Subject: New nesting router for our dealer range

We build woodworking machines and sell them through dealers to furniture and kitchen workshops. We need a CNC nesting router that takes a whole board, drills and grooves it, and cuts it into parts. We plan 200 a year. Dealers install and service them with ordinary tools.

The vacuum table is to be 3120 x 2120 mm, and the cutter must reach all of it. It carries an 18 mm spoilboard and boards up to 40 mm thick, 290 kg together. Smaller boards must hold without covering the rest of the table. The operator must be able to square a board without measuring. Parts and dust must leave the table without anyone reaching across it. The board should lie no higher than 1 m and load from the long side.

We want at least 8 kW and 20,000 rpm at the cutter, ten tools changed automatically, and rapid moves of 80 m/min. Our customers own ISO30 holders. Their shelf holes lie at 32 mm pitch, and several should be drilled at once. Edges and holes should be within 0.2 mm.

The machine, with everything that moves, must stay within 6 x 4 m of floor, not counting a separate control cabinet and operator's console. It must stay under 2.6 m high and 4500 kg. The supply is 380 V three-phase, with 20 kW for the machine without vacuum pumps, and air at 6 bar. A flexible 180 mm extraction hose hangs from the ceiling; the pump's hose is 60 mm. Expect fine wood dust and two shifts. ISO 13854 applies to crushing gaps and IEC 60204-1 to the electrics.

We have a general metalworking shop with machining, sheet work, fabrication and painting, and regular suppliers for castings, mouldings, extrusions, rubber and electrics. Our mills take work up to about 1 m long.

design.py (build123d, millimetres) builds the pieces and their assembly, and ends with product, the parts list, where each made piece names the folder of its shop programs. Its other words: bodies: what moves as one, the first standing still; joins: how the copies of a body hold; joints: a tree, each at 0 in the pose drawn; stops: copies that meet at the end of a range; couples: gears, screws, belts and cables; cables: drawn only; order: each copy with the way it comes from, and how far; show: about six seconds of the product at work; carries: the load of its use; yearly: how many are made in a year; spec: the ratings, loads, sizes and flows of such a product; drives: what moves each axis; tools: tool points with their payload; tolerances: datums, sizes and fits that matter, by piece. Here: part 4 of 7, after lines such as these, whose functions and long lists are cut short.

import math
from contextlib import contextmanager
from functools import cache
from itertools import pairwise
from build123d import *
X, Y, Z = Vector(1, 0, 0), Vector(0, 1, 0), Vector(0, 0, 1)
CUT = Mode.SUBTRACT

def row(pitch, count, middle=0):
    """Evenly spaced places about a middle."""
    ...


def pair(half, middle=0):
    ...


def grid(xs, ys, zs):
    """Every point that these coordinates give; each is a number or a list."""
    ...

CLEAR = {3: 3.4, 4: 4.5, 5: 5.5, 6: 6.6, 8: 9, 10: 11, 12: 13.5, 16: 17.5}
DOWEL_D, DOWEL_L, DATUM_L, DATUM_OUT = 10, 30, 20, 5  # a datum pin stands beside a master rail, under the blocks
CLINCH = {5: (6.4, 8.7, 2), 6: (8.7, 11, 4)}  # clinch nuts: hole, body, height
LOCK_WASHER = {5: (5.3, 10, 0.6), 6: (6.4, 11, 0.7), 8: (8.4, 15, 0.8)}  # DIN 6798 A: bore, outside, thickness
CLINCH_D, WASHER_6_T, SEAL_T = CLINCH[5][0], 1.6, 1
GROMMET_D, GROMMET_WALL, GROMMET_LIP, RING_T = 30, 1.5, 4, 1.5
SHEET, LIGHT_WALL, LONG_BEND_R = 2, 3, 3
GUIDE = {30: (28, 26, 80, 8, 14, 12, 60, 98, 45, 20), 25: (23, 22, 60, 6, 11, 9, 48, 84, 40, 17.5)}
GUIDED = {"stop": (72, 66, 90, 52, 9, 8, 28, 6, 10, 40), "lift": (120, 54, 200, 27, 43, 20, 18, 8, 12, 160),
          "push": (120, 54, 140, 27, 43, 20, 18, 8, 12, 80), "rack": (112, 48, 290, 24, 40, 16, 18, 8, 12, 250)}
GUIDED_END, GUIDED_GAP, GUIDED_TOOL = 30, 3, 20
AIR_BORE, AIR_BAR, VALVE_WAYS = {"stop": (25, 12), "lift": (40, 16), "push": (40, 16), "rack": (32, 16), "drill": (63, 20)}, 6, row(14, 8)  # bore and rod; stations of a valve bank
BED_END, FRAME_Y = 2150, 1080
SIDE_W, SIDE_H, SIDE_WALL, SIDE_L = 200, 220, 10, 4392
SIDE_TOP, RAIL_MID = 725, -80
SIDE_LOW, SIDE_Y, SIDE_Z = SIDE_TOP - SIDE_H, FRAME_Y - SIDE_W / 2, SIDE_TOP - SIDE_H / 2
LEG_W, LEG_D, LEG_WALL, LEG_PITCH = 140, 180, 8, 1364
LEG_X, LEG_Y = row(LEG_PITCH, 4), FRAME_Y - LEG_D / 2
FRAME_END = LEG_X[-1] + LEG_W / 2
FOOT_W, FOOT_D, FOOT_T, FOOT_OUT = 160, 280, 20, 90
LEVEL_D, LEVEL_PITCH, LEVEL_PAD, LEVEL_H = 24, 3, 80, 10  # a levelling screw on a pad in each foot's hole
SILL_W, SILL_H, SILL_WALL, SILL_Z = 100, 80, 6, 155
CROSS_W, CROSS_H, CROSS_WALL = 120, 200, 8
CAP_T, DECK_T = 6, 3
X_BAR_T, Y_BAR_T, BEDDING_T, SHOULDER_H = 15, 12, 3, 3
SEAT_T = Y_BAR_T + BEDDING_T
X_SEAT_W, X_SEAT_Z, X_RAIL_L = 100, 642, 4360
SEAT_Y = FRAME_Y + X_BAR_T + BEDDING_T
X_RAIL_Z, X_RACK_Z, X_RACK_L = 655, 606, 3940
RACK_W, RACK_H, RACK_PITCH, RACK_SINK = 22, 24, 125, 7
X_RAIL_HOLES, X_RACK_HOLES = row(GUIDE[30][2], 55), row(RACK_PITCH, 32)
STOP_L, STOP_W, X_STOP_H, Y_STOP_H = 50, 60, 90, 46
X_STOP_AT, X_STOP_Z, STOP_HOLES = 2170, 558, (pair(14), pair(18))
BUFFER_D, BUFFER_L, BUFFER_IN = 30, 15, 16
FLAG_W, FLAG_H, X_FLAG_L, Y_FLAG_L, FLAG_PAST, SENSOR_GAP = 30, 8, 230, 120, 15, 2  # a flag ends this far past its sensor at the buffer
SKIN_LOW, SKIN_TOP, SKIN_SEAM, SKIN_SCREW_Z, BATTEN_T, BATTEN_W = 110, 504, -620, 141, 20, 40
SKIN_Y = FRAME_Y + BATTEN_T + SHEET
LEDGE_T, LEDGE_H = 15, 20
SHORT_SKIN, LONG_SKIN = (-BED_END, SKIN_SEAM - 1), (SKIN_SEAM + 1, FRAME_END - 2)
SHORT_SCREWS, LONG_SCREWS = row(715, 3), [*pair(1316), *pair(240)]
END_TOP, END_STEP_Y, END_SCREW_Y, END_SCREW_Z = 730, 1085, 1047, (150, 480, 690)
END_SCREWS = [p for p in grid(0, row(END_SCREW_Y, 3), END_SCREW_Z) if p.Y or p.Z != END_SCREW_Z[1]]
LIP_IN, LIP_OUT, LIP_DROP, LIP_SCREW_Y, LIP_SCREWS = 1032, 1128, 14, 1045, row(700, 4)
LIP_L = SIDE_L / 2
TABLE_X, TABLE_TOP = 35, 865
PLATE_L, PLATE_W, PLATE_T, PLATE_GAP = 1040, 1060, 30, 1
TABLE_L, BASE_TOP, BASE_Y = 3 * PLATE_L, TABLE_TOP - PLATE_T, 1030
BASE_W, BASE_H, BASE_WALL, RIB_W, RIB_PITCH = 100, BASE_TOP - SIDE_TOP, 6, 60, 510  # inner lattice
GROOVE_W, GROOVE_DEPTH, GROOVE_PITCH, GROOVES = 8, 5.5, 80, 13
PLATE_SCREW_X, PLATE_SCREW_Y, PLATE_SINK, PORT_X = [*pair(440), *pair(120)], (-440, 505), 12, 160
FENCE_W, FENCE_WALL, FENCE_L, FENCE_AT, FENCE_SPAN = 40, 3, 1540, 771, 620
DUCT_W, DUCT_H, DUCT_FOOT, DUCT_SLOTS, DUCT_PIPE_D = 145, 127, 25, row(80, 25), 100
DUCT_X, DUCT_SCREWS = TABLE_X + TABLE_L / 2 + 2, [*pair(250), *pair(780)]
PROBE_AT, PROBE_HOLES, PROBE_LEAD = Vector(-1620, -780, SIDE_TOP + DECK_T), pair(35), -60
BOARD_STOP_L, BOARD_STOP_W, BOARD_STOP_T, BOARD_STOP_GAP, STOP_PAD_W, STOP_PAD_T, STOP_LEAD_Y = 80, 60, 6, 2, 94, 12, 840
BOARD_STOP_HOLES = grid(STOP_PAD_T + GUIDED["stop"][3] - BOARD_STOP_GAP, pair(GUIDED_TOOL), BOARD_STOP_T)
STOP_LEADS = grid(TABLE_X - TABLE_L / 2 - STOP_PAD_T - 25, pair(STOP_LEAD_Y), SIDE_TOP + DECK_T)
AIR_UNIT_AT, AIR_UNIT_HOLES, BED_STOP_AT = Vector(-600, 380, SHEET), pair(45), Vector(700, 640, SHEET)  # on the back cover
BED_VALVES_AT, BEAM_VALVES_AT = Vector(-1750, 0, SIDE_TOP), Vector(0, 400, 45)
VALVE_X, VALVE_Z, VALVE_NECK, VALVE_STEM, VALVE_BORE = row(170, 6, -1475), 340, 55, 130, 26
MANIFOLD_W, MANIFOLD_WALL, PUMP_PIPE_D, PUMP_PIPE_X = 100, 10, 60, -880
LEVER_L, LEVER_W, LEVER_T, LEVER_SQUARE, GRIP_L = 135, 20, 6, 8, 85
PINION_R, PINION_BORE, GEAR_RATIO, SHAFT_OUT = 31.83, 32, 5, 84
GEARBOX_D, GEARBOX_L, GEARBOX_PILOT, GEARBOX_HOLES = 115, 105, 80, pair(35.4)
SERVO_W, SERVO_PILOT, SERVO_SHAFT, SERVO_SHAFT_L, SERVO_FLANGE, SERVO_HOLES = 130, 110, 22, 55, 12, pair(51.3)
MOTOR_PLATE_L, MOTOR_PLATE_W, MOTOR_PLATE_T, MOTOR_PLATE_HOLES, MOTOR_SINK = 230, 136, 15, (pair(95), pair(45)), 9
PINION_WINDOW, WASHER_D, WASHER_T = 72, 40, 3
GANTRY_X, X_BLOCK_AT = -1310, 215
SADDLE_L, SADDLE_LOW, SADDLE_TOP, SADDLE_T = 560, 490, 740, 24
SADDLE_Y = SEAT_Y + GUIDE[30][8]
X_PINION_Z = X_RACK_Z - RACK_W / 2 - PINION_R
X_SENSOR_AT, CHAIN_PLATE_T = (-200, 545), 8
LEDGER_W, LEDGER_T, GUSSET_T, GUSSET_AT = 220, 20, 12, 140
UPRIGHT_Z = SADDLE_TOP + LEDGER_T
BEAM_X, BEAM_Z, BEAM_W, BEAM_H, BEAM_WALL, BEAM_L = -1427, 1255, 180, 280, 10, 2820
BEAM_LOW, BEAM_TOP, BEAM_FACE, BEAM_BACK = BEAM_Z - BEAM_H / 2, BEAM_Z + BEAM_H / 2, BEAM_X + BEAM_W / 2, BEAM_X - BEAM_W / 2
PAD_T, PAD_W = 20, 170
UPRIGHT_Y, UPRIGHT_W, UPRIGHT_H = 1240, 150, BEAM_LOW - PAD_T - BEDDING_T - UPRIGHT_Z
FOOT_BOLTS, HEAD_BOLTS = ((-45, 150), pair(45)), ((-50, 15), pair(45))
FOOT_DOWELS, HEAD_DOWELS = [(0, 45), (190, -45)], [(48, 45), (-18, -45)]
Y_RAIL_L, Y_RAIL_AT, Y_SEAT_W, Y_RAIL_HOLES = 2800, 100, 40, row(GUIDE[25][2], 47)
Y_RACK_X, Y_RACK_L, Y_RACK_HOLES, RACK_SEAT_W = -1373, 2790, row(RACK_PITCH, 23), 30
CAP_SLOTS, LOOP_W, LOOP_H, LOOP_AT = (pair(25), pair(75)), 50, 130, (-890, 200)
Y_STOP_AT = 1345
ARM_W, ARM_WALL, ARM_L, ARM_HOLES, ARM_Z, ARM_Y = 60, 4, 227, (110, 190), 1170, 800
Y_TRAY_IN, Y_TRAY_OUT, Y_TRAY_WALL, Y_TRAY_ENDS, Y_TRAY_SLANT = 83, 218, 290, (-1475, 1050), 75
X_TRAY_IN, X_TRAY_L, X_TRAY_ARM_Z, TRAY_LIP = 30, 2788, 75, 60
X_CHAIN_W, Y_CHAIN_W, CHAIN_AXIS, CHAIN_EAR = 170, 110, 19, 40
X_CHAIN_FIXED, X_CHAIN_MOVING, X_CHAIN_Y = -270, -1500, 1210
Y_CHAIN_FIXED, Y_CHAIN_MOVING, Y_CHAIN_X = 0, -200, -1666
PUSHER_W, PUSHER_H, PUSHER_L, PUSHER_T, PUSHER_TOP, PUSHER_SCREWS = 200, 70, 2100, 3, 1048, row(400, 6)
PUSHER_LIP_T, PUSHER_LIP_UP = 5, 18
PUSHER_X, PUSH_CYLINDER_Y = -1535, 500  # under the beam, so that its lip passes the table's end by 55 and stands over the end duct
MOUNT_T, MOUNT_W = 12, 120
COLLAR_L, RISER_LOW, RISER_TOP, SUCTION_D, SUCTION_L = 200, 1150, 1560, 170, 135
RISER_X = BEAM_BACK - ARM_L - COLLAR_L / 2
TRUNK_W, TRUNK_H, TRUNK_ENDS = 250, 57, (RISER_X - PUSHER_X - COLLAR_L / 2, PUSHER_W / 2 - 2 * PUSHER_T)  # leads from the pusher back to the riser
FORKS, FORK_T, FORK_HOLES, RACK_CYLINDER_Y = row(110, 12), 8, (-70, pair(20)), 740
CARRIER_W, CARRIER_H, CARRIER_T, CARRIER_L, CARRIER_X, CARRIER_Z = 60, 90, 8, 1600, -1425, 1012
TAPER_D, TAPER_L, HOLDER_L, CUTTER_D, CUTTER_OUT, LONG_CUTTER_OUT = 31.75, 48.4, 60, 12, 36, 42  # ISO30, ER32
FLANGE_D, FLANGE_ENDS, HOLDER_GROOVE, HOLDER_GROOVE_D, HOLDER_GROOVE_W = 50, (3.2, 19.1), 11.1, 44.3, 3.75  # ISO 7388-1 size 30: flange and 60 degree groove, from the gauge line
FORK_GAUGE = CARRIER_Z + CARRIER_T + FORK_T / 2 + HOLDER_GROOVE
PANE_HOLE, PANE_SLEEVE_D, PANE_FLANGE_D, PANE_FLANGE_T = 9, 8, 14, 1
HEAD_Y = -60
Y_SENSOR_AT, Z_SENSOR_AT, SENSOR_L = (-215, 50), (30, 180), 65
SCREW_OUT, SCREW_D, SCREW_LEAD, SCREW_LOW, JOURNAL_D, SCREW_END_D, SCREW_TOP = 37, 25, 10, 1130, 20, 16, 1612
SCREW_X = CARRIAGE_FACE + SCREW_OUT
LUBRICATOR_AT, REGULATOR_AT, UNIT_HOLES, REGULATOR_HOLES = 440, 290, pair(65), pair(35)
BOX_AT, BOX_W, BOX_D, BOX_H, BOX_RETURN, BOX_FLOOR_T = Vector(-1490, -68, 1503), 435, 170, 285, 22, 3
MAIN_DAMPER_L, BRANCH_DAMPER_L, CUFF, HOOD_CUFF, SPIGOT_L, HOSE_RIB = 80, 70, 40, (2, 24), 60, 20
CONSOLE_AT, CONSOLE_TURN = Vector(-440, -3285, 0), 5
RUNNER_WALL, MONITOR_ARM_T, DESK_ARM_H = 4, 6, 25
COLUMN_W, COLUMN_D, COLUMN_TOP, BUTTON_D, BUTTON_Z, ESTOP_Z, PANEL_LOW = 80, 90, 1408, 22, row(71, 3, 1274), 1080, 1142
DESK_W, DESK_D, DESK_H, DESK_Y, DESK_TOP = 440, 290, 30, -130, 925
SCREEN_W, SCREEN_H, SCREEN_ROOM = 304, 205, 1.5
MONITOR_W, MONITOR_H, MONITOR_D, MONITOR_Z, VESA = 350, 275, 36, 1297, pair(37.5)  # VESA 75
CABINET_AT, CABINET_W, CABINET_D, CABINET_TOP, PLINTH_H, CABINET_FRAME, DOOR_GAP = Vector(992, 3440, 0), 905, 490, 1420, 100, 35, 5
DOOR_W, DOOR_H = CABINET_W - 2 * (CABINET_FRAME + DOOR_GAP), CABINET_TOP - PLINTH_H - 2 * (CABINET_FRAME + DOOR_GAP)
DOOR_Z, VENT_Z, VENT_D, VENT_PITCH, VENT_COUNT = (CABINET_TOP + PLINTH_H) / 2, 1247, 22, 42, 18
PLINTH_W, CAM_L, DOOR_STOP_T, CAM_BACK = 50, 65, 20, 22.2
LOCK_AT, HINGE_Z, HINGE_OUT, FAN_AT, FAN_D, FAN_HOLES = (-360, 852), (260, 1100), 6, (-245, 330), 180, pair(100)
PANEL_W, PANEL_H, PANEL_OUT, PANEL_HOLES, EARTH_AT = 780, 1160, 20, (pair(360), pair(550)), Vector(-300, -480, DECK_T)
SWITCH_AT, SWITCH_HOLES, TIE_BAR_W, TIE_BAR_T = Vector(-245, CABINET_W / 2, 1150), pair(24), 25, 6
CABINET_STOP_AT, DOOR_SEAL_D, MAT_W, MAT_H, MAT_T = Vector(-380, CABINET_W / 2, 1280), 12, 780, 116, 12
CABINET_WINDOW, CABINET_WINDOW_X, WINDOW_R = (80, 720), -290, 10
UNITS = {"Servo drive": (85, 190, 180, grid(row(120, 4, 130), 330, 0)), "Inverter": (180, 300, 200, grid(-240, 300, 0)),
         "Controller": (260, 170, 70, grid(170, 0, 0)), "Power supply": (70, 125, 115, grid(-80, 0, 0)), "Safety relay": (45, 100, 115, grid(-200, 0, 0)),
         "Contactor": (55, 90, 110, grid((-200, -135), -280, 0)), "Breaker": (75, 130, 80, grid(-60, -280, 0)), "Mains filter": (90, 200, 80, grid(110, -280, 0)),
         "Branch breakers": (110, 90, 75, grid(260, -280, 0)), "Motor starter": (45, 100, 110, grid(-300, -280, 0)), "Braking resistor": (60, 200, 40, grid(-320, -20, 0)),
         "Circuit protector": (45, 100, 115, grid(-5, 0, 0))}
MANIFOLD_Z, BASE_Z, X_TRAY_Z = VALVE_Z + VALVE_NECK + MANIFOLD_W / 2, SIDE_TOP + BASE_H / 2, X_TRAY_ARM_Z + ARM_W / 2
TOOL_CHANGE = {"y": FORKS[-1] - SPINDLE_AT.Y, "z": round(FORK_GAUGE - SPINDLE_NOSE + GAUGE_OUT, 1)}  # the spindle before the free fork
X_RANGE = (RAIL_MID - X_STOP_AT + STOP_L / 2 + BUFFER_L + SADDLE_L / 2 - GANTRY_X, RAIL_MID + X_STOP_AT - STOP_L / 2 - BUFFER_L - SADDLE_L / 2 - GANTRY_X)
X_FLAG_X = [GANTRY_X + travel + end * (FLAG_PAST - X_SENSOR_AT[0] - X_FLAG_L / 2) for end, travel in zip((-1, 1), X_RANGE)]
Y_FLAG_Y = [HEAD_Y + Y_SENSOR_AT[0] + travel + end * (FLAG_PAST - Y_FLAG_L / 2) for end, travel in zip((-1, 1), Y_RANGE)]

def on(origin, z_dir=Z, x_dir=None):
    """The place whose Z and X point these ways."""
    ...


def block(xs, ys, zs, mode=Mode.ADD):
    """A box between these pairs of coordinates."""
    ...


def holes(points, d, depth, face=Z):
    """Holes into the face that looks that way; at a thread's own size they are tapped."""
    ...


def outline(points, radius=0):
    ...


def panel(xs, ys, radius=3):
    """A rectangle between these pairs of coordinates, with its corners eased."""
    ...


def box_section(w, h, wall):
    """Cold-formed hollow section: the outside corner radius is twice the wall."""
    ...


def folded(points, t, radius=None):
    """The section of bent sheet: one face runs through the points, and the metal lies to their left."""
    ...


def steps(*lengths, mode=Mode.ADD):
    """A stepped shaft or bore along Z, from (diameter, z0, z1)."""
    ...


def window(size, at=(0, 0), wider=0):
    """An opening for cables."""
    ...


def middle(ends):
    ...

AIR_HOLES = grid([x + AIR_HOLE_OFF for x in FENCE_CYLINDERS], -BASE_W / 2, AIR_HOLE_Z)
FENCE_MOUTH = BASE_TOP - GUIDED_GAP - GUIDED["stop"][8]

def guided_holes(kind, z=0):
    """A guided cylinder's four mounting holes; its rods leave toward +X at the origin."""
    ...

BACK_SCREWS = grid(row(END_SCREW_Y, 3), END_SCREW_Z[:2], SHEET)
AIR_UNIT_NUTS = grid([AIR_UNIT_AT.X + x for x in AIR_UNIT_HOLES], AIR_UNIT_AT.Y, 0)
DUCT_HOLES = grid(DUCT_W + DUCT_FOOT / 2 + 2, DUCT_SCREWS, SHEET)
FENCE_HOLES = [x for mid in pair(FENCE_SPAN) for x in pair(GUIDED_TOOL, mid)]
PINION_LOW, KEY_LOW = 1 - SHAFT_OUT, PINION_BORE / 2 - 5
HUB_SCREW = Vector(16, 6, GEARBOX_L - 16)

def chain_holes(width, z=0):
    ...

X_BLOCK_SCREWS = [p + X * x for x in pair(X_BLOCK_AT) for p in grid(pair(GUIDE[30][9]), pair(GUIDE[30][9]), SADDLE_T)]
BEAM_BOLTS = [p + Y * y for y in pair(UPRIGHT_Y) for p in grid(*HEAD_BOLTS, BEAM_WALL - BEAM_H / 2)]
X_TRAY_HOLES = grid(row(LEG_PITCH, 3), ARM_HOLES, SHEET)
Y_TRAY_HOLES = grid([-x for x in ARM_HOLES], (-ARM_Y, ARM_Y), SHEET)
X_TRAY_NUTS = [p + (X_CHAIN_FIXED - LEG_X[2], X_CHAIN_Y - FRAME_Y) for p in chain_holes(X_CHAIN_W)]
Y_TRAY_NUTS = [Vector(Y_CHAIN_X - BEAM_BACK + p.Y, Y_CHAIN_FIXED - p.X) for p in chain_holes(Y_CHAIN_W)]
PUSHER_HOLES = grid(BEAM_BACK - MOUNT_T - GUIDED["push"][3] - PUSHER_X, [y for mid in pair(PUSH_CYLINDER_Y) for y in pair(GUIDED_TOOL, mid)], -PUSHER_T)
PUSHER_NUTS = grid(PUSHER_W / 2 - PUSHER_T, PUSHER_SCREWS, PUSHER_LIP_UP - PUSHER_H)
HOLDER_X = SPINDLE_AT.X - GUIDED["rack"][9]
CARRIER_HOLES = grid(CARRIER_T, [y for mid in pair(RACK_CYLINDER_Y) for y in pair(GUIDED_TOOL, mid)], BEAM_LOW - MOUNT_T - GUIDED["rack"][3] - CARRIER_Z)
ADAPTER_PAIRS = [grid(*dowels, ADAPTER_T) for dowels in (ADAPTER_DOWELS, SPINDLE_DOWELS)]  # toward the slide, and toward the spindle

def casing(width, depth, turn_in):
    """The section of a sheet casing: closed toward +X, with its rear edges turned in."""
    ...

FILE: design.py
def make_desk():
    half, clear = DESK_W / 2, 3 * SHEET
    with BuildPart() as part:
        extrude(Plane.XZ * folded([(DESK_D, -DESK_H), (DESK_D, 0), (0, 0), (0, -DESK_H)], SHEET), half - clear, both=True)
        extrude(Plane.YZ.offset(clear) * folded([(half, -DESK_H), (half, 0), (-half, 0), (-half, -DESK_H)], SHEET), DESK_D - 2 * clear)
    return part.part


def make_keyboard():
    with BuildPart() as part:
        extrude(Plane.XZ * outline([(-65, 0), (65, 0), (65, 12), (-65, 24)]), 150, both=True)
        for x in row(22, 5):
            with Locations(*grid(x, row(21, 13), 19 - x / 11)):
                Box(17, 17, 9)
    return part.part


def make_mouse():
    with BuildPart() as part:
        with BuildSketch():
            SlotOverall(100, 56)
        extrude(amount=32)
        fillet(part.edges().group_by(Axis.Z)[-1], 20)
    return part.part


MONITOR_AT = Vector(4 - MONITOR_D, -(COLUMN_W + MONITOR_W) / 2 - 1, MONITOR_Z)


def make_monitor_arm():
    with BuildPart() as part:
        extrude(panel((-60, MONITOR_W / 2 + 1), pair(60)), -MONITOR_ARM_T)
        holes(grid(VESA, VESA, 0), CLEAR[4], MONITOR_ARM_T)
    return part.part


def make_monitor():
    with BuildPart() as part:
        extrude(panel(pair(MONITOR_W / 2), pair(MONITOR_H / 2), 6), MONITOR_D)
        block(pair(SCREEN_W / 2 + SCREEN_ROOM), pair(SCREEN_H / 2 + SCREEN_ROOM), (MONITOR_D - 3, MONITOR_D), CUT)
        holes(grid(VESA, VESA, 0), 4, 10, -Z)
    return part.part


def make_screen():
    with BuildPart() as part:
        block(pair(SCREEN_W / 2), pair(SCREEN_H / 2), (0, 2))
    return part.part

# ======== Cabinet

FAN_NUTS = [p + (FAN_AT[0], CABINET_W / 2 - SHEET, FAN_AT[1]) for p in grid(FAN_HOLES, 0, FAN_HOLES)]


def make_cabinet():
    with BuildPart() as part:
        extrude(Plane.XY.offset(PLINTH_H + SHEET) * casing(CABINET_W, CABINET_D, CABINET_FRAME), CABINET_TOP - PLINTH_H - 2 * SHEET)
        holes([(FAN_AT[0], CABINET_W / 2, FAN_AT[1])], FAN_D, SHEET, Y)
        holes(FAN_NUTS, CLINCH_D, SHEET, -Y)
        holes([SWITCH_AT], 14, SHEET, Y)
        holes([CABINET_STOP_AT], BUTTON_D + 0.5, SHEET, Y)
        holes([SWITCH_AT + p for p in grid(SWITCH_HOLES, 0, SWITCH_HOLES)], CLEAR[4], SHEET, Y)
    return part.part


def cabinet_end(cable_window):
    """Roof or floor, with the door frame's rail folded from it."""
    rail_half = CABINET_W / 2 - CABINET_FRAME - 0.5
    with BuildPart() as part:
        extrude(outline([(0, -CABINET_W / 2), (0, CABINET_W / 2), (-CABINET_D, CABINET_W / 2), (-CABINET_D, rail_half + 3), (8 - CABINET_D, rail_half + 3),
                         (8 - CABINET_D, -rail_half - 3), (-CABINET_D, -rail_half - 3), (-CABINET_D, -CABINET_W / 2)]), -SHEET)
        extrude(Plane.XZ * folded([(20 - CABINET_D, 0), (-CABINET_D, 0), (-CABINET_D, -CABINET_FRAME)], SHEET), rail_half, both=True)
        if cable_window:
            extrude(window(CABINET_WINDOW, (CABINET_WINDOW_X, 0)), -SHEET, mode=CUT)
    return part.part


def make_cabinet_roof():
    return cabinet_end(False)


def make_cabinet_floor():
    return cabinet_end(True)


def tie_bar(length):
    """Cables are tied to it where they come in."""
    with BuildPart() as part:
        block((0, length), (0, TIE_BAR_T), pair(TIE_BAR_W / 2))
    return part.part


def make_cabinet_tie_bar():
    return tie_bar(CABINET_W - 2 * SHEET)


def make_box_tie_bar():
    return tie_bar(BOX_D - 15)


def make_main_switch():
    with BuildPart() as part:
        extrude(panel(pair(32), pair(32), 4), -70)
        steps((8, 0, 20))
        holes(grid(SWITCH_HOLES, SWITCH_HOLES, 0), 4, 12)
    return part.part


def make_switch_handle():
    with BuildPart() as part:
        steps((50, SHEET + 1, 12))
        block(pair(7), pair(24), (12, 30))
        steps((7.95, 0, 20), mode=CUT)
    return part.part


def make_plinth():
    with BuildPart() as part:
        extrude(Plane.YZ * box_section(PLINTH_W, PLINTH_H, LIGHT_WALL), (CABINET_D - 20) / 2, both=True)
    return part.part


LOCK_SCREWS = grid(SHEET, LOCK_AT[0], pair(25, LOCK_AT[1]))


def make_door():
    half, clear = DOOR_W / 2, 3 * SHEET
    vents = [(0, y + VENT_PITCH / 2 * (k % 2), z) for k, z in enumerate(row(VENT_PITCH / 2 + 1, 4, VENT_Z)) for y in row(VENT_PITCH, VENT_COUNT, -VENT_PITCH / 4)]
    low, top = pair(DOOR_H / 2, DOOR_Z)
    with BuildPart() as part:
        extrude(Plane.XZ.offset(clear - half) * folded([(20, top), (0, top), (0, low), (20, low)], SHEET), DOOR_W - clear)
        extrude(Plane.XY.offset(low + clear) * folded([(20, half), (0, half), (0, 0)], SHEET), DOOR_H - 2 * clear)
        holes(vents, VENT_D, SHEET, -X)
        holes([(0, *LOCK_AT)], 19, SHEET, -X)
        holes(LOCK_SCREWS, CLEAR[4], SHEET, X)
    return part.part


def make_filter_mat():
    """With its guard grid, it keeps dust and fingers out of the door's vents."""
    with BuildPart() as part:
        extrude(Plane.YZ * panel(pair(MAT_W / 2), pair(MAT_H / 2)), MAT_T)
    return part.part


def make_door_seal():
    """Lines the frame's edge; the door squeezes it by 1."""
    with BuildPart() as part:
        with BuildSketch(Plane.YZ):
            Rectangle(DOOR_W + 2 * DOOR_GAP, DOOR_H + 2 * DOOR_GAP)
            Rectangle(DOOR_W - 2, DOOR_H - 2, mode=CUT)
        extrude(amount=DOOR_SEAL_D)
        block((SHEET, DOOR_SEAL_D), (-DOOR_W, 0), pair(61, LOCK_AT[1] - DOOR_Z), CUT)  # clears the door stop
    return part.part


def make_door_stop():
    with BuildPart() as part:
        block((0, DOOR_STOP_T), pair(15), pair(60))
    return part.part


def make_hinge_pin():
    with BuildPart() as part:
        steps((10, -40, 0), (6, 0, 25))
        block((0, HINGE_OUT), (1, 16), (-40, 0))
    return part.part


def make_hinge_socket():
    with BuildPart() as part:
        steps((10, 0, 40))
        block((0, HINGE_OUT), (-20, -1), (0, 40))
        steps((6.1, 0, 27), mode=CUT)
    return part.part


def make_lock():
    with BuildPart() as part:
        extrude(panel(pair(13), pair(34), 10), 9)
        steps((18, -18, 0))
        steps((12.1, -18, 9), mode=CUT)
        holes(grid(0, pair(25), 0), 4, 8, -Z)
    return part.part


def make_lock_stem():
    with BuildPart() as part:
        steps((12, -CAM_BACK, 9.1), (20, 9.1, 11), (5, 11, 17))
        block(pair(1.5), pair(5.5), (11, 16))  # only the 5 mm double-bit key turns it
        block(pair(LEVER_SQUARE / 2), pair(LEVER_SQUARE / 2), (0.2 - CAM_BACK - DECK_T, -CAM_BACK))
        holes([(0, 0, -CAM_BACK - DECK_T)], 5, 12, -Z)
    return part.part


def make_lock_cam():
    with BuildPart() as part:
        with BuildSketch():
            add(panel(pair(10), (-CAM_L, 10), 6))
            Rectangle(LEVER_SQUARE + 0.3, LEVER_SQUARE + 0.3, mode=CUT)
        extrude(amount=-DECK_T)
    return part.part


def make_panel_batten():
    with BuildPart() as part:
        block(pair(PANEL_W / 2), pair(BATTEN_W / 2), (-PANEL_OUT, 0))
        holes(grid(PANEL_HOLES[0], 0, 0), 6, PANEL_OUT)
    return part.part


def unit_screws(name, z=0):
    return grid(0, pair(UNITS[name][1] / 2 + 9), z)


PANEL_NUTS = [p + q for name, sizes in UNITS.items() for p in sizes[3] for q in unit_screws(name)]


def make_mounting_panel():
    with BuildPart() as part:
        extrude(panel(pair(PANEL_W / 2), pair(PANEL_H / 2), 5), DECK_T)
        holes(grid(*PANEL_HOLES, DECK_T), CLEAR[6], DECK_T)
        holes(PANEL_NUTS, CLINCH_D, DECK_T, -Z)
        holes([EARTH_AT], CLINCH[6][0], DECK_T)
    return part.part


def unit(name):
    """A cabinet unit: its case, its mounting lugs, and plug-in terminals above and below."""
    width, height, depth, _ = UNITS[name]
    with BuildPart() as part:
        extrude(panel(pair(width / 2), pair(height / 2)), depth - 12)
        block(pair(width / 2 - 6), pair(height / 2 - 22), (0, depth))
        if name in ("Servo drive", "Inverter"):
            with Locations(*grid(row(8, width // 8 - 1), 0, 30)):  # heat sink
                Box(5, height, 50, mode=CUT)
        block(pair(15), pair(height / 2 + 17), (0, 3))
        holes(unit_screws(name, 3), CLEAR[5], 3)
    return part.part


def make_fan():
    with BuildPart() as part:
        extrude(panel(pair(112), pair(112), 8), 12)
        steps((FAN_D - 4, -70, 0))
        with Locations(*grid(0, row(18, 9), 12)):
            Box(170, 9, 12, mode=CUT)
        holes(grid(FAN_HOLES, FAN_HOLES, 12), CLEAR[5], 12)
    return part.part


# ======== Assembly: every copy is placed, joined and put into the order at once

PLACES, FASTENERS, BODIES, JOINS, JOINTS, COUPLES, DRIVES, STOPS = {}, {}, {"bed": []}, [], [], [], [], []
ORDERS, MOVING = [[]], ["bed"]
CONSOLE = Pos(CONSOLE_AT) * Rot(0, 0, CONSOLE_TURN)
SIDES, SIDE_NAME, LIFT_OFF = (-1, 1), {-1: "near", 1: "far"}, 150


def listed(things):
    return list(things) if isinstance(things, (list, tuple)) else [things]


def xyz(vector):
    return [round(v, 4) for v in vector]


def aim(place, way=Z):
    """A direction of the place's own, in the machine's frame."""
    return (place * Pos(way)).position - place.position


def facing(side, x=0):
    """The frame at x for the near side, or turned half round for the far side."""
    return Pos(x, 0, 0) * Rot(0, 0, 90 * (side + 1))


def copies(name, places, body=None):
    known, names = PLACES.setdefault(name, []), []
    for place in listed(places):
        known.append(Pos(place) if isinstance(place, Vector) else place)
        names.append(f"{name}-{len(known)}")
    BODIES.setdefault(body or MOVING[-1], []).extend(names)
    return names


def put(names, way, travel=LIFT_OFF):
    """One step of the order: from one way, or along a list of moves."""
    how = {"path": [xyz(move) for move in way]} if isinstance(way, list) else {"from": xyz(way), "travel": travel}
    ORDERS[-1].append({"put": names, **how})


def join(names, others, kind):
    JOINS.extend([a, b, kind] for a in listed(names) for b in listed(others))


def fit(name, places, way=Z, travel=LIFT_OFF, **joins):
    """Places copies in one step; a keyword names a join and the copies that it is made to."""
    names = copies(name, places)
    put(names, way, travel)
    for kind, others in joins.items():
        join(names, others, kind)
    return names


def fit_unit(parts, way=Z, travel=LIFT_OFF):
    """The parts of one bought unit, each as (name, place) or (name, place, body)."""
    names = [name for part in parts for name in copies(*part)]
    put(names, way, travel)
    return names


def pour(name, places, onto):
    """Epoxy that is moulded where it stays."""
    for copy, base in zip(copies(name, places), onto):
        ORDERS[-1].append({"put": [copy], "in_place": "poured"})
        join(copy, base, "glue")


def dowels(points, face, place, into):
    """They stand half out of the face that looks that way."""
    fit("Dowel", [place * on(Vector(p) - face * DOWEL_L / 2, face) for p in points], aim(place, face), 50, press=into)


def datum_pins(points, place, into):
    fit("Datum pin", [place * Pos(p + Z * (DATUM_OUT - DATUM_L)) for p in points], aim(place), 40, press=into)


def screws(m, length, points, face=Z, place=Location(), button=False, travel=None, way=None):
    """Screws whose heads bear at these points of a place, on the face that looks that way."""
    # On gantry and head, but not on the panes, they go in with medium threadlocker, which has no join here
    name = f"{'Button' if button else 'Cap'} screw M{m}x{length}"
    FASTENERS[name] = {"bought": f"{'ISO7380' if button else 'ISO4762'} M{m}x{length}", "finish": "zinc steel" if button else "blackened steel"}
    return fit(name, [place * on(p, face) for p in points], way or aim(place, face), travel or length + 20)


def buttons(m, length, points, face=Z, place=Location(), **how):
    return screws(m, length, points, face, place, True, **how)


def pane_screws(length, points, face, place):
    fit("Pane sleeve", [place * on(p, face) for p in points], aim(place, face), 20)
    buttons(5, length, raised(points, PANE_FLANGE_T, face), face, place)


def locked_screw(m, length, point, face, place):
    fit(f"Lock washer M{m}", place * on(point, face), aim(place, face), 30)
    buttons(m, length, [Vector(point) + face * LOCK_WASHER[m][2]], face, place)


def raised(points, by, way=Z):
    return [Vector(p) + way * by for p in points]


@contextmanager
def moving(body):
    MOVING.append(body)
    yield
    MOVING.pop()


@contextmanager
def group(name, way=Z, travel=LIFT_OFF):
    """What is built aside and goes in as one."""
    ORDERS.append([])
    yield
    inner = ORDERS.pop()
    ORDERS[-1].append({"group": name, "steps": inner})
    put([f"@{name}"], way, travel)


def joint(name, kind, at, axis, span=None, **more):
    """The joint between the present body and the body of that name."""
    JOINTS.append({"name": name, "type": kind, "on": MOVING[-1], "moves": name, "at": xyz(at), "axis": xyz(axis), **({"range": list(span)} if span else {}), **more})


def drive(name, by, rated, peak, speed, **more):
    DRIVES.append({"joint": name, "by": by, "rated": rated, "peak": peak, "speed": speed, **more})


def couple(follows, leader, ratio, between):
    COUPLES.append({"follows": follows, "drive": leader, "ratio": ratio, "between": between, "unit": True})


SERVO_TORQUE, SERVO_PEAK, SERVO_RPM, EFFICIENCY = 8.3, 23.3, 2500, 0.96
RACK_FORCE = [round(torque * GEAR_RATIO * EFFICIENCY / PINION_R * 1000) for torque in (SERVO_TORQUE, SERVO_PEAK)]
RACK_SPEED = round(SERVO_RPM / 60 / GEAR_RATIO * 2 * math.pi * PINION_R)
SCREW_FORCE = [round(torque * 0.9 * 2 * math.pi / SCREW_LEAD * 1000) for torque in (SERVO_TORQUE, SERVO_PEAK)]
AIR_FORCE = {kind: [round(AIR_BAR / 10 * math.pi / 4 * area) for area in (bore ** 2 - rod ** 2, bore ** 2)] for kind, (bore, rod) in AIR_BORE.items()}  # in, out
ROD_LOCKED, AIR_LOCKED = ("lift", "push"), ("stop",)


def rack_drive(name, place, axis, rack_copy, sense):
    """Servo, gearbox and pinion on their slotted plate."""
    out, pinion_body, rotor_body, motor_at = aim(place), f"{name} pinion", f"{name} rotor", place * Pos(0, 0, GEARBOX_L)
    with group(f"{name} drive", out):
        fit("Motor plate", place, out)
        case, output, hub = fit_unit([("Gearbox", place), ("Gearbox output", place, pinion_body), ("Gearbox input", place, rotor_body)], out)
        screws(8, 20, grid(GEARBOX_HOLES, GEARBOX_HOLES, MOTOR_SINK - MOTOR_PLATE_T), -Z, place)
        with moving(pinion_body):
            fit("Key", place * Pos(KEY_LOW, 0, PINION_LOW + RACK_H / 2), aim(place, X), 30)
            pinion = fit("Pinion", place * Pos(0, 0, PINION_LOW), -out, 50)
            fit("Pinion washer", place * Pos(0, 0, PINION_LOW - WASHER_T), -out, 30)
            locked_screw(8, 20, (0, 0, PINION_LOW - WASHER_T), -Z, place)
        motor = fit_unit([("Servo", motor_at), ("Servo rotor", motor_at, rotor_body)], out)
        join(hub, motor[1], "clamp")
        with moving(rotor_body):
            screws(5, 16, [HUB_SCREW], Y, place, travel=SERVO_W / 2 + 20)
        screws(8, 30, grid(SERVO_HOLES, SERVO_HOLES, SERVO_FLANGE), Z, motor_at)
    screws(10, 35, grid(*MOTOR_PLATE_HOLES, 0), Z, place)
    for body in (pinion_body, rotor_body):
        joint(body, "hinge", place.position, out)
    couple(pinion_body, axis, round(sense * math.degrees(1 / PINION_R), 3), pinion + rack_copy)
    couple(rotor_body, pinion_body, GEAR_RATIO, [hub, output])
    drive(axis, motor, *RACK_FORCE, RACK_SPEED)


def air_slide(name, kind, places, length, speed=300, **more):
    """Guided cylinders that move one body together; those that hang a load have a rod lock, which a spring shuts when the air fails, and those that raise one a check valve, which traps the air under it."""
    depth, m, stroke = (GUIDED[kind][k] for k in (1, 7, 9))
    for place in places:
        cylinder = fit_unit([(f"{kind.title()} cylinder", place), (f"{kind.title()} rods", place, name)], aim(place))
        screws(m, length, guided_holes(kind, depth - m - 1), Z, place)
        drive(name, cylinder, *AIR_FORCE[kind], speed, **({"brake": True} if kind in ROD_LOCKED + AIR_LOCKED else {}))
    mouth = sum((place.position + aim(place) * GUIDED[kind][3] for place in places), Vector()) / len(places)
    joint(name, "slide", mouth, aim(places[0], X), (0, stroke), **more)


def guide_rail(name, size, place, places):
    fit(name, place, aim(place))
    screws(GUIDE[size][3], size, grid(places, 0, GUIDE[size][1] - GUIDE[size][5]), Z, place)


def gear_rack(name, place, places):
    names = fit(name, place, aim(place))
    screws(6, 30, grid(places, 0, RACK_H - RACK_SINK), Z, place)
    return names


def end_stop(name, place, height, m, length):
    with group(f"{name} {len(PLACES.get(name, [])) + 1}", aim(place)):
        fit(name, place)
        buffer = fit("Buffer", place * on((STOP_L / 2, 0, height - BUFFER_IN), X), aim(place, X), 40)
    screws(m, length, grid(*STOP_HOLES, height), Z, place)
    return buffer


def valve_bank(place, way):
    fit("Valve bank", place, way)
    screws(6, 16, grid(0, UNIT_HOLES, 6), Z, place)


def preset_tool(at, way, cutter="Cutter"):
    return fit_unit([("Tool holder", at), (cutter, at - Z * HOLDER_L)], way)[0]


def clinch_nuts(sheet, points, face, place=Location(), m=5):
    fit(f"Clinch nut M{m}", [place * on(p, face) for p in points], aim(place, face), 15, press=sheet)


def rivet_nuts(tube, points, face, place, m=6):
    fit(f"Rivet nut M{m}", [place * on(p, face) for p in points], aim(place, face), 30, crimp=tube)


def earth_point(place, way):
    fit("Ring terminal", place, way)
    fit("Lock washer M6", place * Pos(0, 0, RING_T), way)
    buttons(6, 10, [(0, 0, RING_T + LOCK_WASHER[6][2])], Z, place)


def stop_button(place, wall, nut_way):
    fit_unit([("Stop switch", place), ("Stop mushroom", place)], aim(place))
    fit("Button nut", place * on((0, 0, -wall), -Z), nut_way)


def screw_at(z, turn=0):
    return Pos(SCREW_X, HEAD_Y, z) * Rot(0, 0, turn)


def branch(at, way, toward):
    return on(at, way, toward - way * toward.dot(way))


def chain_bracket(name, width, place, length):
    fit(name, place, aim(place), 45)
    buttons(5, length, chain_holes(width, 4), Z, place)


def weld_bed():
    legs, side_beams = {}, {}
    for side in SIDES:
        for x in LEG_X:
            foot = fit("Foot", facing(side, x) * Pos(0, -FRAME_Y, LEVEL_H))
            legs[side, x] = fit("Leg", facing(-side, x) * Pos(0, LEG_Y, (SIDE_LOW + FOOT_T + LEVEL_H) / 2), weld=foot)
        for a, b in pairwise(LEG_X):
            fit("Sill", Pos((a + b) / 2, side * LEG_Y, SILL_Z), Y * side, weld=legs[side, a] + legs[side, b])
    for x in LEG_X:
        fit("Cross sill", Pos(x, 0, SILL_Z), Z, 400, weld=legs[-1, x] + legs[1, x])
    manifold = fit("Vacuum manifold", Pos(-LEG_PITCH, -LEG_Y, MANIFOLD_Z), weld=legs[-1, LEG_X[0]] + legs[-1, LEG_X[1]])
    fit("Pump spigot", on((PUMP_PIPE_X, MANIFOLD_W / 2 - LEG_Y, MANIFOLD_Z), Y), Y, weld=manifold)
    for side in SIDES:
        frame, own_legs = facing(side, RAIL_MID), [legs[side, x][0] for x in LEG_X]
        side_beams[side] = fit("Side beam", frame * Pos(0, -SIDE_Y, SIDE_Z), weld=own_legs)
        for end in SIDES:
            fit("Side cap", on((RAIL_MID + end * (SIDE_L / 2 - CAP_T), side * SIDE_Y, SIDE_Z), X * end, Y), X * end, weld=side_beams[side])
        fit("X seat", frame * on((0, -FRAME_Y, X_SEAT_Z), -Y, X), Y * side, weld=side_beams[side])
        fit("Home flag", [on((x, side * FRAME_Y, X_SENSOR_AT[1]), Y * side, X) for x in X_FLAG_X[:1 + (side < 0)]], Y * side, weld=side_beams[side])
        fit("Skin batten", Pos(0, side * (FRAME_Y + BATTEN_T / 2), SKIN_SCREW_Z), Y * side, weld=own_legs)
        fit("Skin ledge", Pos(0, side * (FRAME_Y + LEDGE_T / 2), SKIN_TOP - SHEET), Y * side, weld=own_legs)
    both_beams = side_beams[-1] + side_beams[1]
    cross_beams = fit("Cross beam", grid(row(LEG_PITCH / 2, 7), 0, SIDE_TOP - CROSS_H / 2), Z, 250, weld=both_beams)
    for end, x in zip(SIDES, (LEG_X[0], LEG_X[-1])):
        fit("End batten", [facing(-end) * Pos(FRAME_END, 0, z) for z in END_SCREW_Z[:2]], X * end, weld=legs[-1, x] + legs[1, x])
    fit("End batten", Pos(FRAME_END, 0, END_SCREW_Z[2]), X, weld=both_beams)
    with group("right deck"):
        deck = fit("Right deck", Pos(TABLE_X + TABLE_L / 2, 0, SIDE_TOP), weld=both_beams)
        fit("Deck spigot", Pos(DUCT_X + DUCT_W / 2, 0, SIDE_TOP - SPIGOT_L), -Z, weld=deck)
        clinch_nuts(deck, DUCT_HOLES, -Z, Pos(DUCT_X, 0, SIDE_TOP - SHEET))
    with group("left deck"):
        deck = fit("Left deck", Pos(TABLE_X - TABLE_L / 2, 0, SIDE_TOP), weld=both_beams)
        clinch_nuts(deck, grid(0, PROBE_HOLES, -DECK_T), -Z, Pos(PROBE_AT))
        clinch_nuts(deck, grid(0, UNIT_HOLES, DECK_T), Z, Pos(BED_VALVES_AT), 6)
    base = {0: fit("Table spine", Pos(TABLE_X, 0, BASE_Z), weld=cross_beams[1:-1])}
    for side in SIDES:
        base[side] = fit("Table side", facing(side, TABLE_X) * Pos(0, BASE_W / 2 - BASE_Y, BASE_Z), weld=side_beams[side])
        fit("Table rib", grid(row(RIB_PITCH, 7, TABLE_X), side * (BASE_Y - BASE_W / 2) / 2, BASE_Z), weld=base[side] + base[0])
    for side, tube in base.items():
        for end in SIDES:
            fit("Table cap", on((TABLE_X + end * (TABLE_L / 2 - DECK_T), side * (BASE_Y - BASE_W / 2), BASE_Z), X * end, Y), X * end, weld=tube)
    for side in SIDES:
        fit("Stop pad", on((TABLE_X - TABLE_L / 2, side * (BASE_Y - BASE_W / 2), BASE_Z), -X, Z), -X, weld=base[side])
    for x in LEG_X[1:]:
        place = on((x, FRAME_Y, X_TRAY_ARM_Z), Z, Y)
        rivet_nuts(fit("Tray arm", place, Y, weld=legs[1, x]), grid(ARM_HOLES, 0, ARM_W / 2), Z, place)


def fit_out_bed():
    """Vacuum valves, guides, table and skins."""
    fit("Levelling mount", grid(LEG_X, pair(FRAME_Y + FOOT_OUT / 2), 0), -Z, 40)
    for k, x in enumerate(VALVE_X, 1):
        valve = fit_unit([("Valve body", Pos(x, -LEG_Y, VALVE_Z)), ("Valve ball", Pos(x, -LEG_Y, VALVE_Z), f"valve {k}")], [Z * -15, Y * -300])
        joint(f"valve {k}", "hinge", (x, -LEG_Y, VALVE_Z), -Y, (0, 90), holds_by=valve)
    earth_point(on((RAIL_MID, SIDE_Y, SIDE_LOW), -Z, -Y), [Z * -60, Y * 400])
    x_racks, x_buffers = {}, {}
    for side, bar in zip(SIDES, ("X seat-1", "X seat-2")):
        frame = facing(side, RAIL_MID)
        pour("X bedding", frame * on((0, BEDDING_T - SEAT_Y, X_SEAT_Z), -Y, X), [bar])
        guide_rail("X rail", 30, frame * on((0, -SEAT_Y, X_RAIL_Z), -Y, X), X_RAIL_HOLES)
        x_racks[side] = gear_rack("X rack", frame * on((0, -SEAT_Y, X_RACK_Z), -Y, X), X_RACK_HOLES)
        for end in SIDES:
            x_buffers[side, end] = end_stop("X stop", on((RAIL_MID + end * X_STOP_AT, side * FRAME_Y, X_STOP_Z), Y * side, X * -end), X_STOP_H, 8, 100)
            place = frame * Pos(end * LIP_L / 2, -LIP_SCREW_Y, SIDE_TOP)
            fit("Rail lip", place)
            buttons(5, 12, grid(LIP_SCREWS, 0, SHEET), Z, place)
        frame = facing(side, TABLE_X)
        fit("Cable bush", [frame * Pos(0, BASE_W / 2 - BASE_Y, BASE_Z) * on(p, -Y) for p in AIR_HOLES], Y * side, press=f"Table side-{SIDES.index(side) + 1}")
        for k, mid in enumerate(pair(FENCE_AT), 1):
            name, place = f"{SIDE_NAME[side]} locating rail {k}", frame * Pos(mid, -BASE_Y - GUIDED["stop"][3], BASE_TOP)
            air_slide(name, "stop", [frame * on((x, -BASE_Y, FENCE_MOUTH), -Y, Z) for x in pair(FENCE_SPAN, mid)], 70, 200)
            with moving(name):
                fit("Locating rail", place)
                screws(6, 12, grid(FENCE_HOLES, 0, FENCE_WALL), Z, place)
        for k, x in enumerate(row(PLATE_L, 3), 1):
            place = frame * Pos(x, -PLATE_W / 2, BASE_TOP)
            with group(f"{SIDE_NAME[side]} zone {k}"):
                plate = fit("Grid plate", place)
                fit("Hose tail", place * Pos(PORT_X, 0, 0), -Z)
                fit("Gasket", place * Pos(0, 0, PLATE_T - GROOVE_DEPTH), press=plate)
            seats = grid(PLATE_SCREW_X, PLATE_SCREW_Y, PLATE_T - PLATE_SINK)
            fit("Bonded seal", [place * Pos(p) for p in seats], Z, 30)
            screws(6, 25, raised(seats, SEAL_T), Z, place)
        for name, ends, places in (("Valve skin" if side < 0 else "Short skin", SHORT_SKIN, SHORT_SCREWS), ("Long skin", LONG_SKIN, LONG_SCREWS)):
            place = facing(side, middle(ends)) * Pos(0, -SKIN_Y, 0)
            fit(name, place, Y * side)
            buttons(6, 12, grid(places, 0, SKIN_SCREW_Z), -Y, place)
    for k, x in enumerate(VALVE_X, 1):
        place = on((x, -LEG_Y - VALVE_STEM, VALVE_Z), -Y, X)
        with moving(f"valve {k}"):
            lever = fit("Valve lever", place, -Y)
            locked_screw(5, 10, (0, 0, LEVER_T), Z, place)
            fit("Lever grip", place, -Z, 100, press=lever)
    fit("End cover", Pos(BED_END, 0, 0), X)
    buttons(6, 12, END_SCREWS, X, Pos(BED_END, 0, 0))
    place = on((SHEET - BED_END, 0, 0), -X, -Y)
    with group("back cover", -X):
        clinch_nuts(fit("Back cover", place), AIR_UNIT_NUTS, -Z, place)
        fit("Air unit", place * Pos(AIR_UNIT_AT), -X)
        buttons(5, 10, raised(AIR_UNIT_NUTS, SHEET + 4), Z, place)
        stop_button(place * Pos(BED_STOP_AT), SHEET, X)
    buttons(6, 12, BACK_SCREWS, Z, place)
    place = Pos(DUCT_X, 0, SIDE_TOP + DECK_T)
    with group("end duct"):
        end_duct = fit("End duct", place)
        for side in SIDES:
            fit("Duct cap", place * on((0, side * (BASE_Y + SHEET / 2) + SHEET / 2, 0), -Y, X), Y * side, weld=end_duct)
    buttons(5, 8, DUCT_HOLES, Z, place)
    for k, side in enumerate(SIDES, 9):  # their cylinders follow the eight of the locating rails
        name, across = f"{SIDE_NAME[side]} board stop", side * (BASE_Y - BASE_W / 2)
        place = Pos(TABLE_X - TABLE_L / 2 - BOARD_STOP_GAP, across, BASE_TOP) * Rot(0, 0, 180)
        air_slide(name, "stop", [on((TABLE_X - TABLE_L / 2 - STOP_PAD_T, across, FENCE_MOUTH), -X, Z)], 70, 200, holds_by=[f"Stop cylinder-{k}", f"Stop rods-{k}"])
        with moving(name):
            fit("Board stop", place)
            screws(6, 16, BOARD_STOP_HOLES, Z, place)
    fit("Tool probe", PROBE_AT)
    buttons(5, 16, grid(0, PROBE_HOLES, 8), Z, Pos(PROBE_AT))
    fit("Grommet", [PROBE_AT + X * PROBE_LEAD, *STOP_LEADS], press="Left deck-1")
    valve_bank(on(BED_VALVES_AT, -Z, X), -Z)
    place = Pos(LEG_X[2], FRAME_Y, X_TRAY_Z)
    with group("x tray", [Z * 10, Y * 300]):
        clinch_nuts(fit("X tray", place), X_TRAY_NUTS, -Z, place)
    buttons(6, 16, X_TRAY_HOLES, Z, place)
    chain_bracket("X chain end", X_CHAIN_W, Pos(X_CHAIN_FIXED, X_CHAIN_Y, X_TRAY_Z + SHEET), 10)
    return x_racks, x_buffers


def build_uprights(x_racks, x_buffers):
    saddles = {}
    for side in SIDES:
        out = Y * side
        for x in pair(X_BLOCK_AT, GANTRY_X)[::-1]:
            fit("Block 30", on((x, side * SEAT_Y, X_RAIL_Z), out, X), -X, x + 2400)
        plate_at = on((GANTRY_X, side * (SADDLE_Y + SADDLE_T / 2) + SADDLE_T / 2, X_RAIL_Z), -Y, X)
        with group(f"{SIDE_NAME[side]} saddle", out):
            saddles[side] = fit("Saddle", plate_at)
            ledge = fit("Saddle shelf", on((GANTRY_X, side * SADDLE_Y, SADDLE_TOP + LEDGER_T / 2), Z * side, X), weld=saddles[side])
            fit("Saddle rib", [on((x, side * (SADDLE_Y + SADDLE_T), SADDLE_TOP), X * side, out) for x in pair(GUSSET_AT, GANTRY_X)], out, weld=saddles[side] + ledge)
            fit("Pinion guard", on((GANTRY_X, side * SADDLE_Y, X_PINION_Z), -out, X * side), -out, weld=saddles[side])
            if side > 0:
                fit("Chain plate", on((X_CHAIN_MOVING, X_CHAIN_Y, SADDLE_LOW - CHAIN_PLATE_T), Z, -X), -Z, weld=saddles[side])
                chain_bracket("X chain end", X_CHAIN_W, on((X_CHAIN_MOVING, X_CHAIN_Y, SADDLE_LOW - CHAIN_PLATE_T), -Z, X), 10)
        screws(8, 35, raised(X_BLOCK_SCREWS, -SADDLE_T * (side > 0)), Z * -side, plate_at)
        fit("Home sensor", on((GANTRY_X + X_SENSOR_AT[0], side * (FRAME_Y + FLAG_H + SENSOR_GAP), X_SENSOR_AT[1]), out), out)
        place = Pos(BEAM_X, side * UPRIGHT_Y, UPRIGHT_Z)
        upright = fit("Upright", place)
        screws(12, 45, grid(*FOOT_BOLTS, -LEDGER_T), -Z, place)
        # The holes that take the dowels in shelf and pad are reamed from the upright once the gantry is squared
        if side < 0:  # the far foot has none, and takes up what bed and beam differ in width
            dowels([(*p, 0) for p in FOOT_DOWELS], -Z, place, upright)
        dowels([(*p, UPRIGHT_H) for p in HEAD_DOWELS], Z, place, upright)
        pour("Head bedding", place * Pos(0, 0, UPRIGHT_H), upright)
        rack_drive(f"{SIDE_NAME[side]} x", on((GANTRY_X, side * (SEAT_Y + SHAFT_OUT), X_PINION_Z), out, -X), "x", x_racks[side], -side)
    # The sensors slow each axis down in time, so that the buffers take only a creeping overrun
    STOPS.extend({"joint": "x", "at": at, "between": saddles[-1] + x_buffers[-1, end]} for end, at in zip(SIDES, X_RANGE))

def build_beam():
    """The beam with its guides, and the pusher and the tool rack under it."""
    beam_at = Pos(BEAM_X, 0, BEAM_Z)
    pusher_cylinders = [on((BEAM_BACK - MOUNT_T, y, PUSHER_TOP + GUIDED_GAP + GUIDED["push"][8]), -X, -Z) for y in pair(PUSH_CYLINDER_Y)]
    rack_cylinders = [on((CARRIER_X - GUIDED_GAP - GUIDED["rack"][8], y, BEAM_LOW - MOUNT_T), -Z, X) for y in pair(RACK_CYLINDER_Y)]
    with group("beam"):
        beam = fit("Beam", beam_at)
        for side in SIDES:
            fit("Beam cap", on((BEAM_X, side * (BEAM_L / 2 - CAP_T), BEAM_Z), Y * side, X), Y * side, weld=beam)
        fit("Beam pad", grid(BEAM_X, pair(UPRIGHT_Y), BEAM_LOW - PAD_T), -Z, weld=beam)
        y_seats = fit("Y seat", [on((BEAM_FACE, 0, z), X, Y) for z in pair(Y_RAIL_AT, BEAM_Z)], X, weld=beam)
        rack_seat = fit("Rack seat", on((Y_RACK_X, 0, BEAM_TOP), Z, Y), weld=beam)
        fit("Y flag", [on((BEAM_FACE, y, BEAM_Z + Y_SENSOR_AT[1]), X, Y) for y in Y_FLAG_Y], X, weld=beam)
        fit("Earth stud", on((BEAM_BACK, 1100, BEAM_Z + 60), -X), -X, weld=beam)
        arms = fit("Tray arm", [on((BEAM_BACK, y, ARM_Z), Z, -X) for y in (*pair(ARM_Y), HEAD_Y)], -X, weld=beam)
        for y, arm in zip(pair(ARM_Y), arms):
            rivet_nuts(arm, grid(ARM_HOLES, 0, ARM_W / 2), Z, on((BEAM_BACK, y, ARM_Z), Z, -X))
        fit("Pusher mount", pusher_cylinders, -X, weld=beam)
        collar = fit("Riser collar", Pos(RISER_X, HEAD_Y, ARM_Z + ARM_W / 2 - CAP_T), -X, weld=arms[-1])
        fit("Riser", Pos(RISER_X, HEAD_Y, RISER_LOW), weld=collar)
        fit("Rack mount", rack_cylinders, -Z, weld=beam)
        pour("Y bedding", [on((BEAM_FACE + Y_BAR_T, 0, z), X, Y) for z in pair(Y_RAIL_AT, BEAM_Z)], y_seats)
        pour("Rack bedding", on((Y_RACK_X, 0, BEAM_TOP + Y_BAR_T), Z, Y), rack_seat)
    screws(12, 55, BEAM_BOLTS, Z, beam_at, travel=BEAM_H + 70)
    for z in pair(Y_RAIL_AT, BEAM_Z):
        guide_rail("Y rail", 25, on((BEAM_FACE + SEAT_T, 0, z), X, Y), Y_RAIL_HOLES)
    y_rack = gear_rack("Y rack", on((Y_RACK_X, 0, BEAM_TOP + SEAT_T), Z, Y), Y_RACK_HOLES)
    y_buffers = {end: end_stop("Y stop", on((BEAM_FACE, end * Y_STOP_AT, BEAM_Z), X, Y * -end), Y_STOP_H, 6, 55) for end in SIDES}
    air_slide("pusher", "push", pusher_cylinders, 55)
    # The rack runs in and out with the spindle at the forks' height, so that a fork slides into the holder's groove or out of it
    air_slide("tool rack", "rack", rack_cylinders, 50, after=TOOL_CHANGE)
    place = Pos(BEAM_BACK, 0, ARM_Z + ARM_W / 2)
    with group("y tray", Z, 400):
        tray = fit("Y tray", place)
        clinch_nuts(tray, Y_TRAY_NUTS, -Z, place)
        fit("Tray loop", place * on((-Y_TRAY_OUT, *LOOP_AT), -X, -Y), -X, weld=tray)
    buttons(6, 16, Y_TRAY_HOLES, Z, place)
    chain_bracket("Y chain end", Y_CHAIN_W, place * on((Y_CHAIN_X - BEAM_BACK, Y_CHAIN_FIXED, SHEET), Z, -Y), 10)
    valve_bank(beam_at * on(BEAM_VALVES_AT - X * BEAM_W / 2, -X, Z), Z)

    with moving("pusher"):
        place, lip_at = Pos(PUSHER_X, 0, PUSHER_TOP), on((PUSHER_X + PUSHER_W / 2, 0, PUSHER_TOP - PUSHER_H + PUSHER_LIP_UP), X, Y)
        with group("pusher", [Z * -95, X * -600]):
            pusher, trunk_at = fit("Pusher", place), place * Pos(0, HEAD_Y, PUSHER_T)
            clinch_nuts(pusher, PUSHER_NUTS, -X, place)
            for side in SIDES:
                fit("Pusher cap", place * on((0, side * (PUSHER_L + PUSHER_T) / 2, 0), -Y, X), Y * side, weld=pusher)
            floor = fit("Trunk floor", place * Pos(0, HEAD_Y, 0), weld=pusher)
            trunk = fit("Trunk", trunk_at, weld=floor)
            fit("Trunk cap", [trunk_at * on((x, 0, 0), X, Y) for x in (TRUNK_ENDS[0], TRUNK_ENDS[1] - PUSHER_T)], weld=trunk + floor)
            fit("Suction pipe", trunk_at * Pos(RISER_X - PUSHER_X, 0, TRUNK_H), weld=trunk)
        screws(8, 12, PUSHER_HOLES, -Z, place, travel=PUSHER_H + 30)
        fit("Pusher lip", lip_at, X)
        buttons(5, 12, grid(PUSHER_SCREWS, 0, PUSHER_LIP_T), Z, lip_at)

    with moving("tool rack"):
        place = Pos(CARRIER_X, 0, CARRIER_Z)
        fit("Tool carrier", place, X, 250)
        screws(8, 20, CARRIER_HOLES, X, place)
        forks = fit("Tool fork", grid(HOLDER_X, FORKS, FORK_GAUGE - HOLDER_GROOVE), X)
        seats = [Vector(HOLDER_X, y, CARRIER_Z + CARRIER_T) + p for y in FORKS for p in grid(*FORK_HOLES, FORK_T)]
        fit("Washer", seats, Z, 20)
        screws(6, 20, raised(seats, WASHER_6_T))
        for fork, y in zip(forks[:-1], FORKS):  # the last fork is free for the tool in the spindle
            join(preset_tool(Vector(HOLDER_X, y, FORK_GAUGE), X, "Long cutter" if y == FORKS[0] else "Cutter"), fork, "snap")
    return y_rack, y_buffers
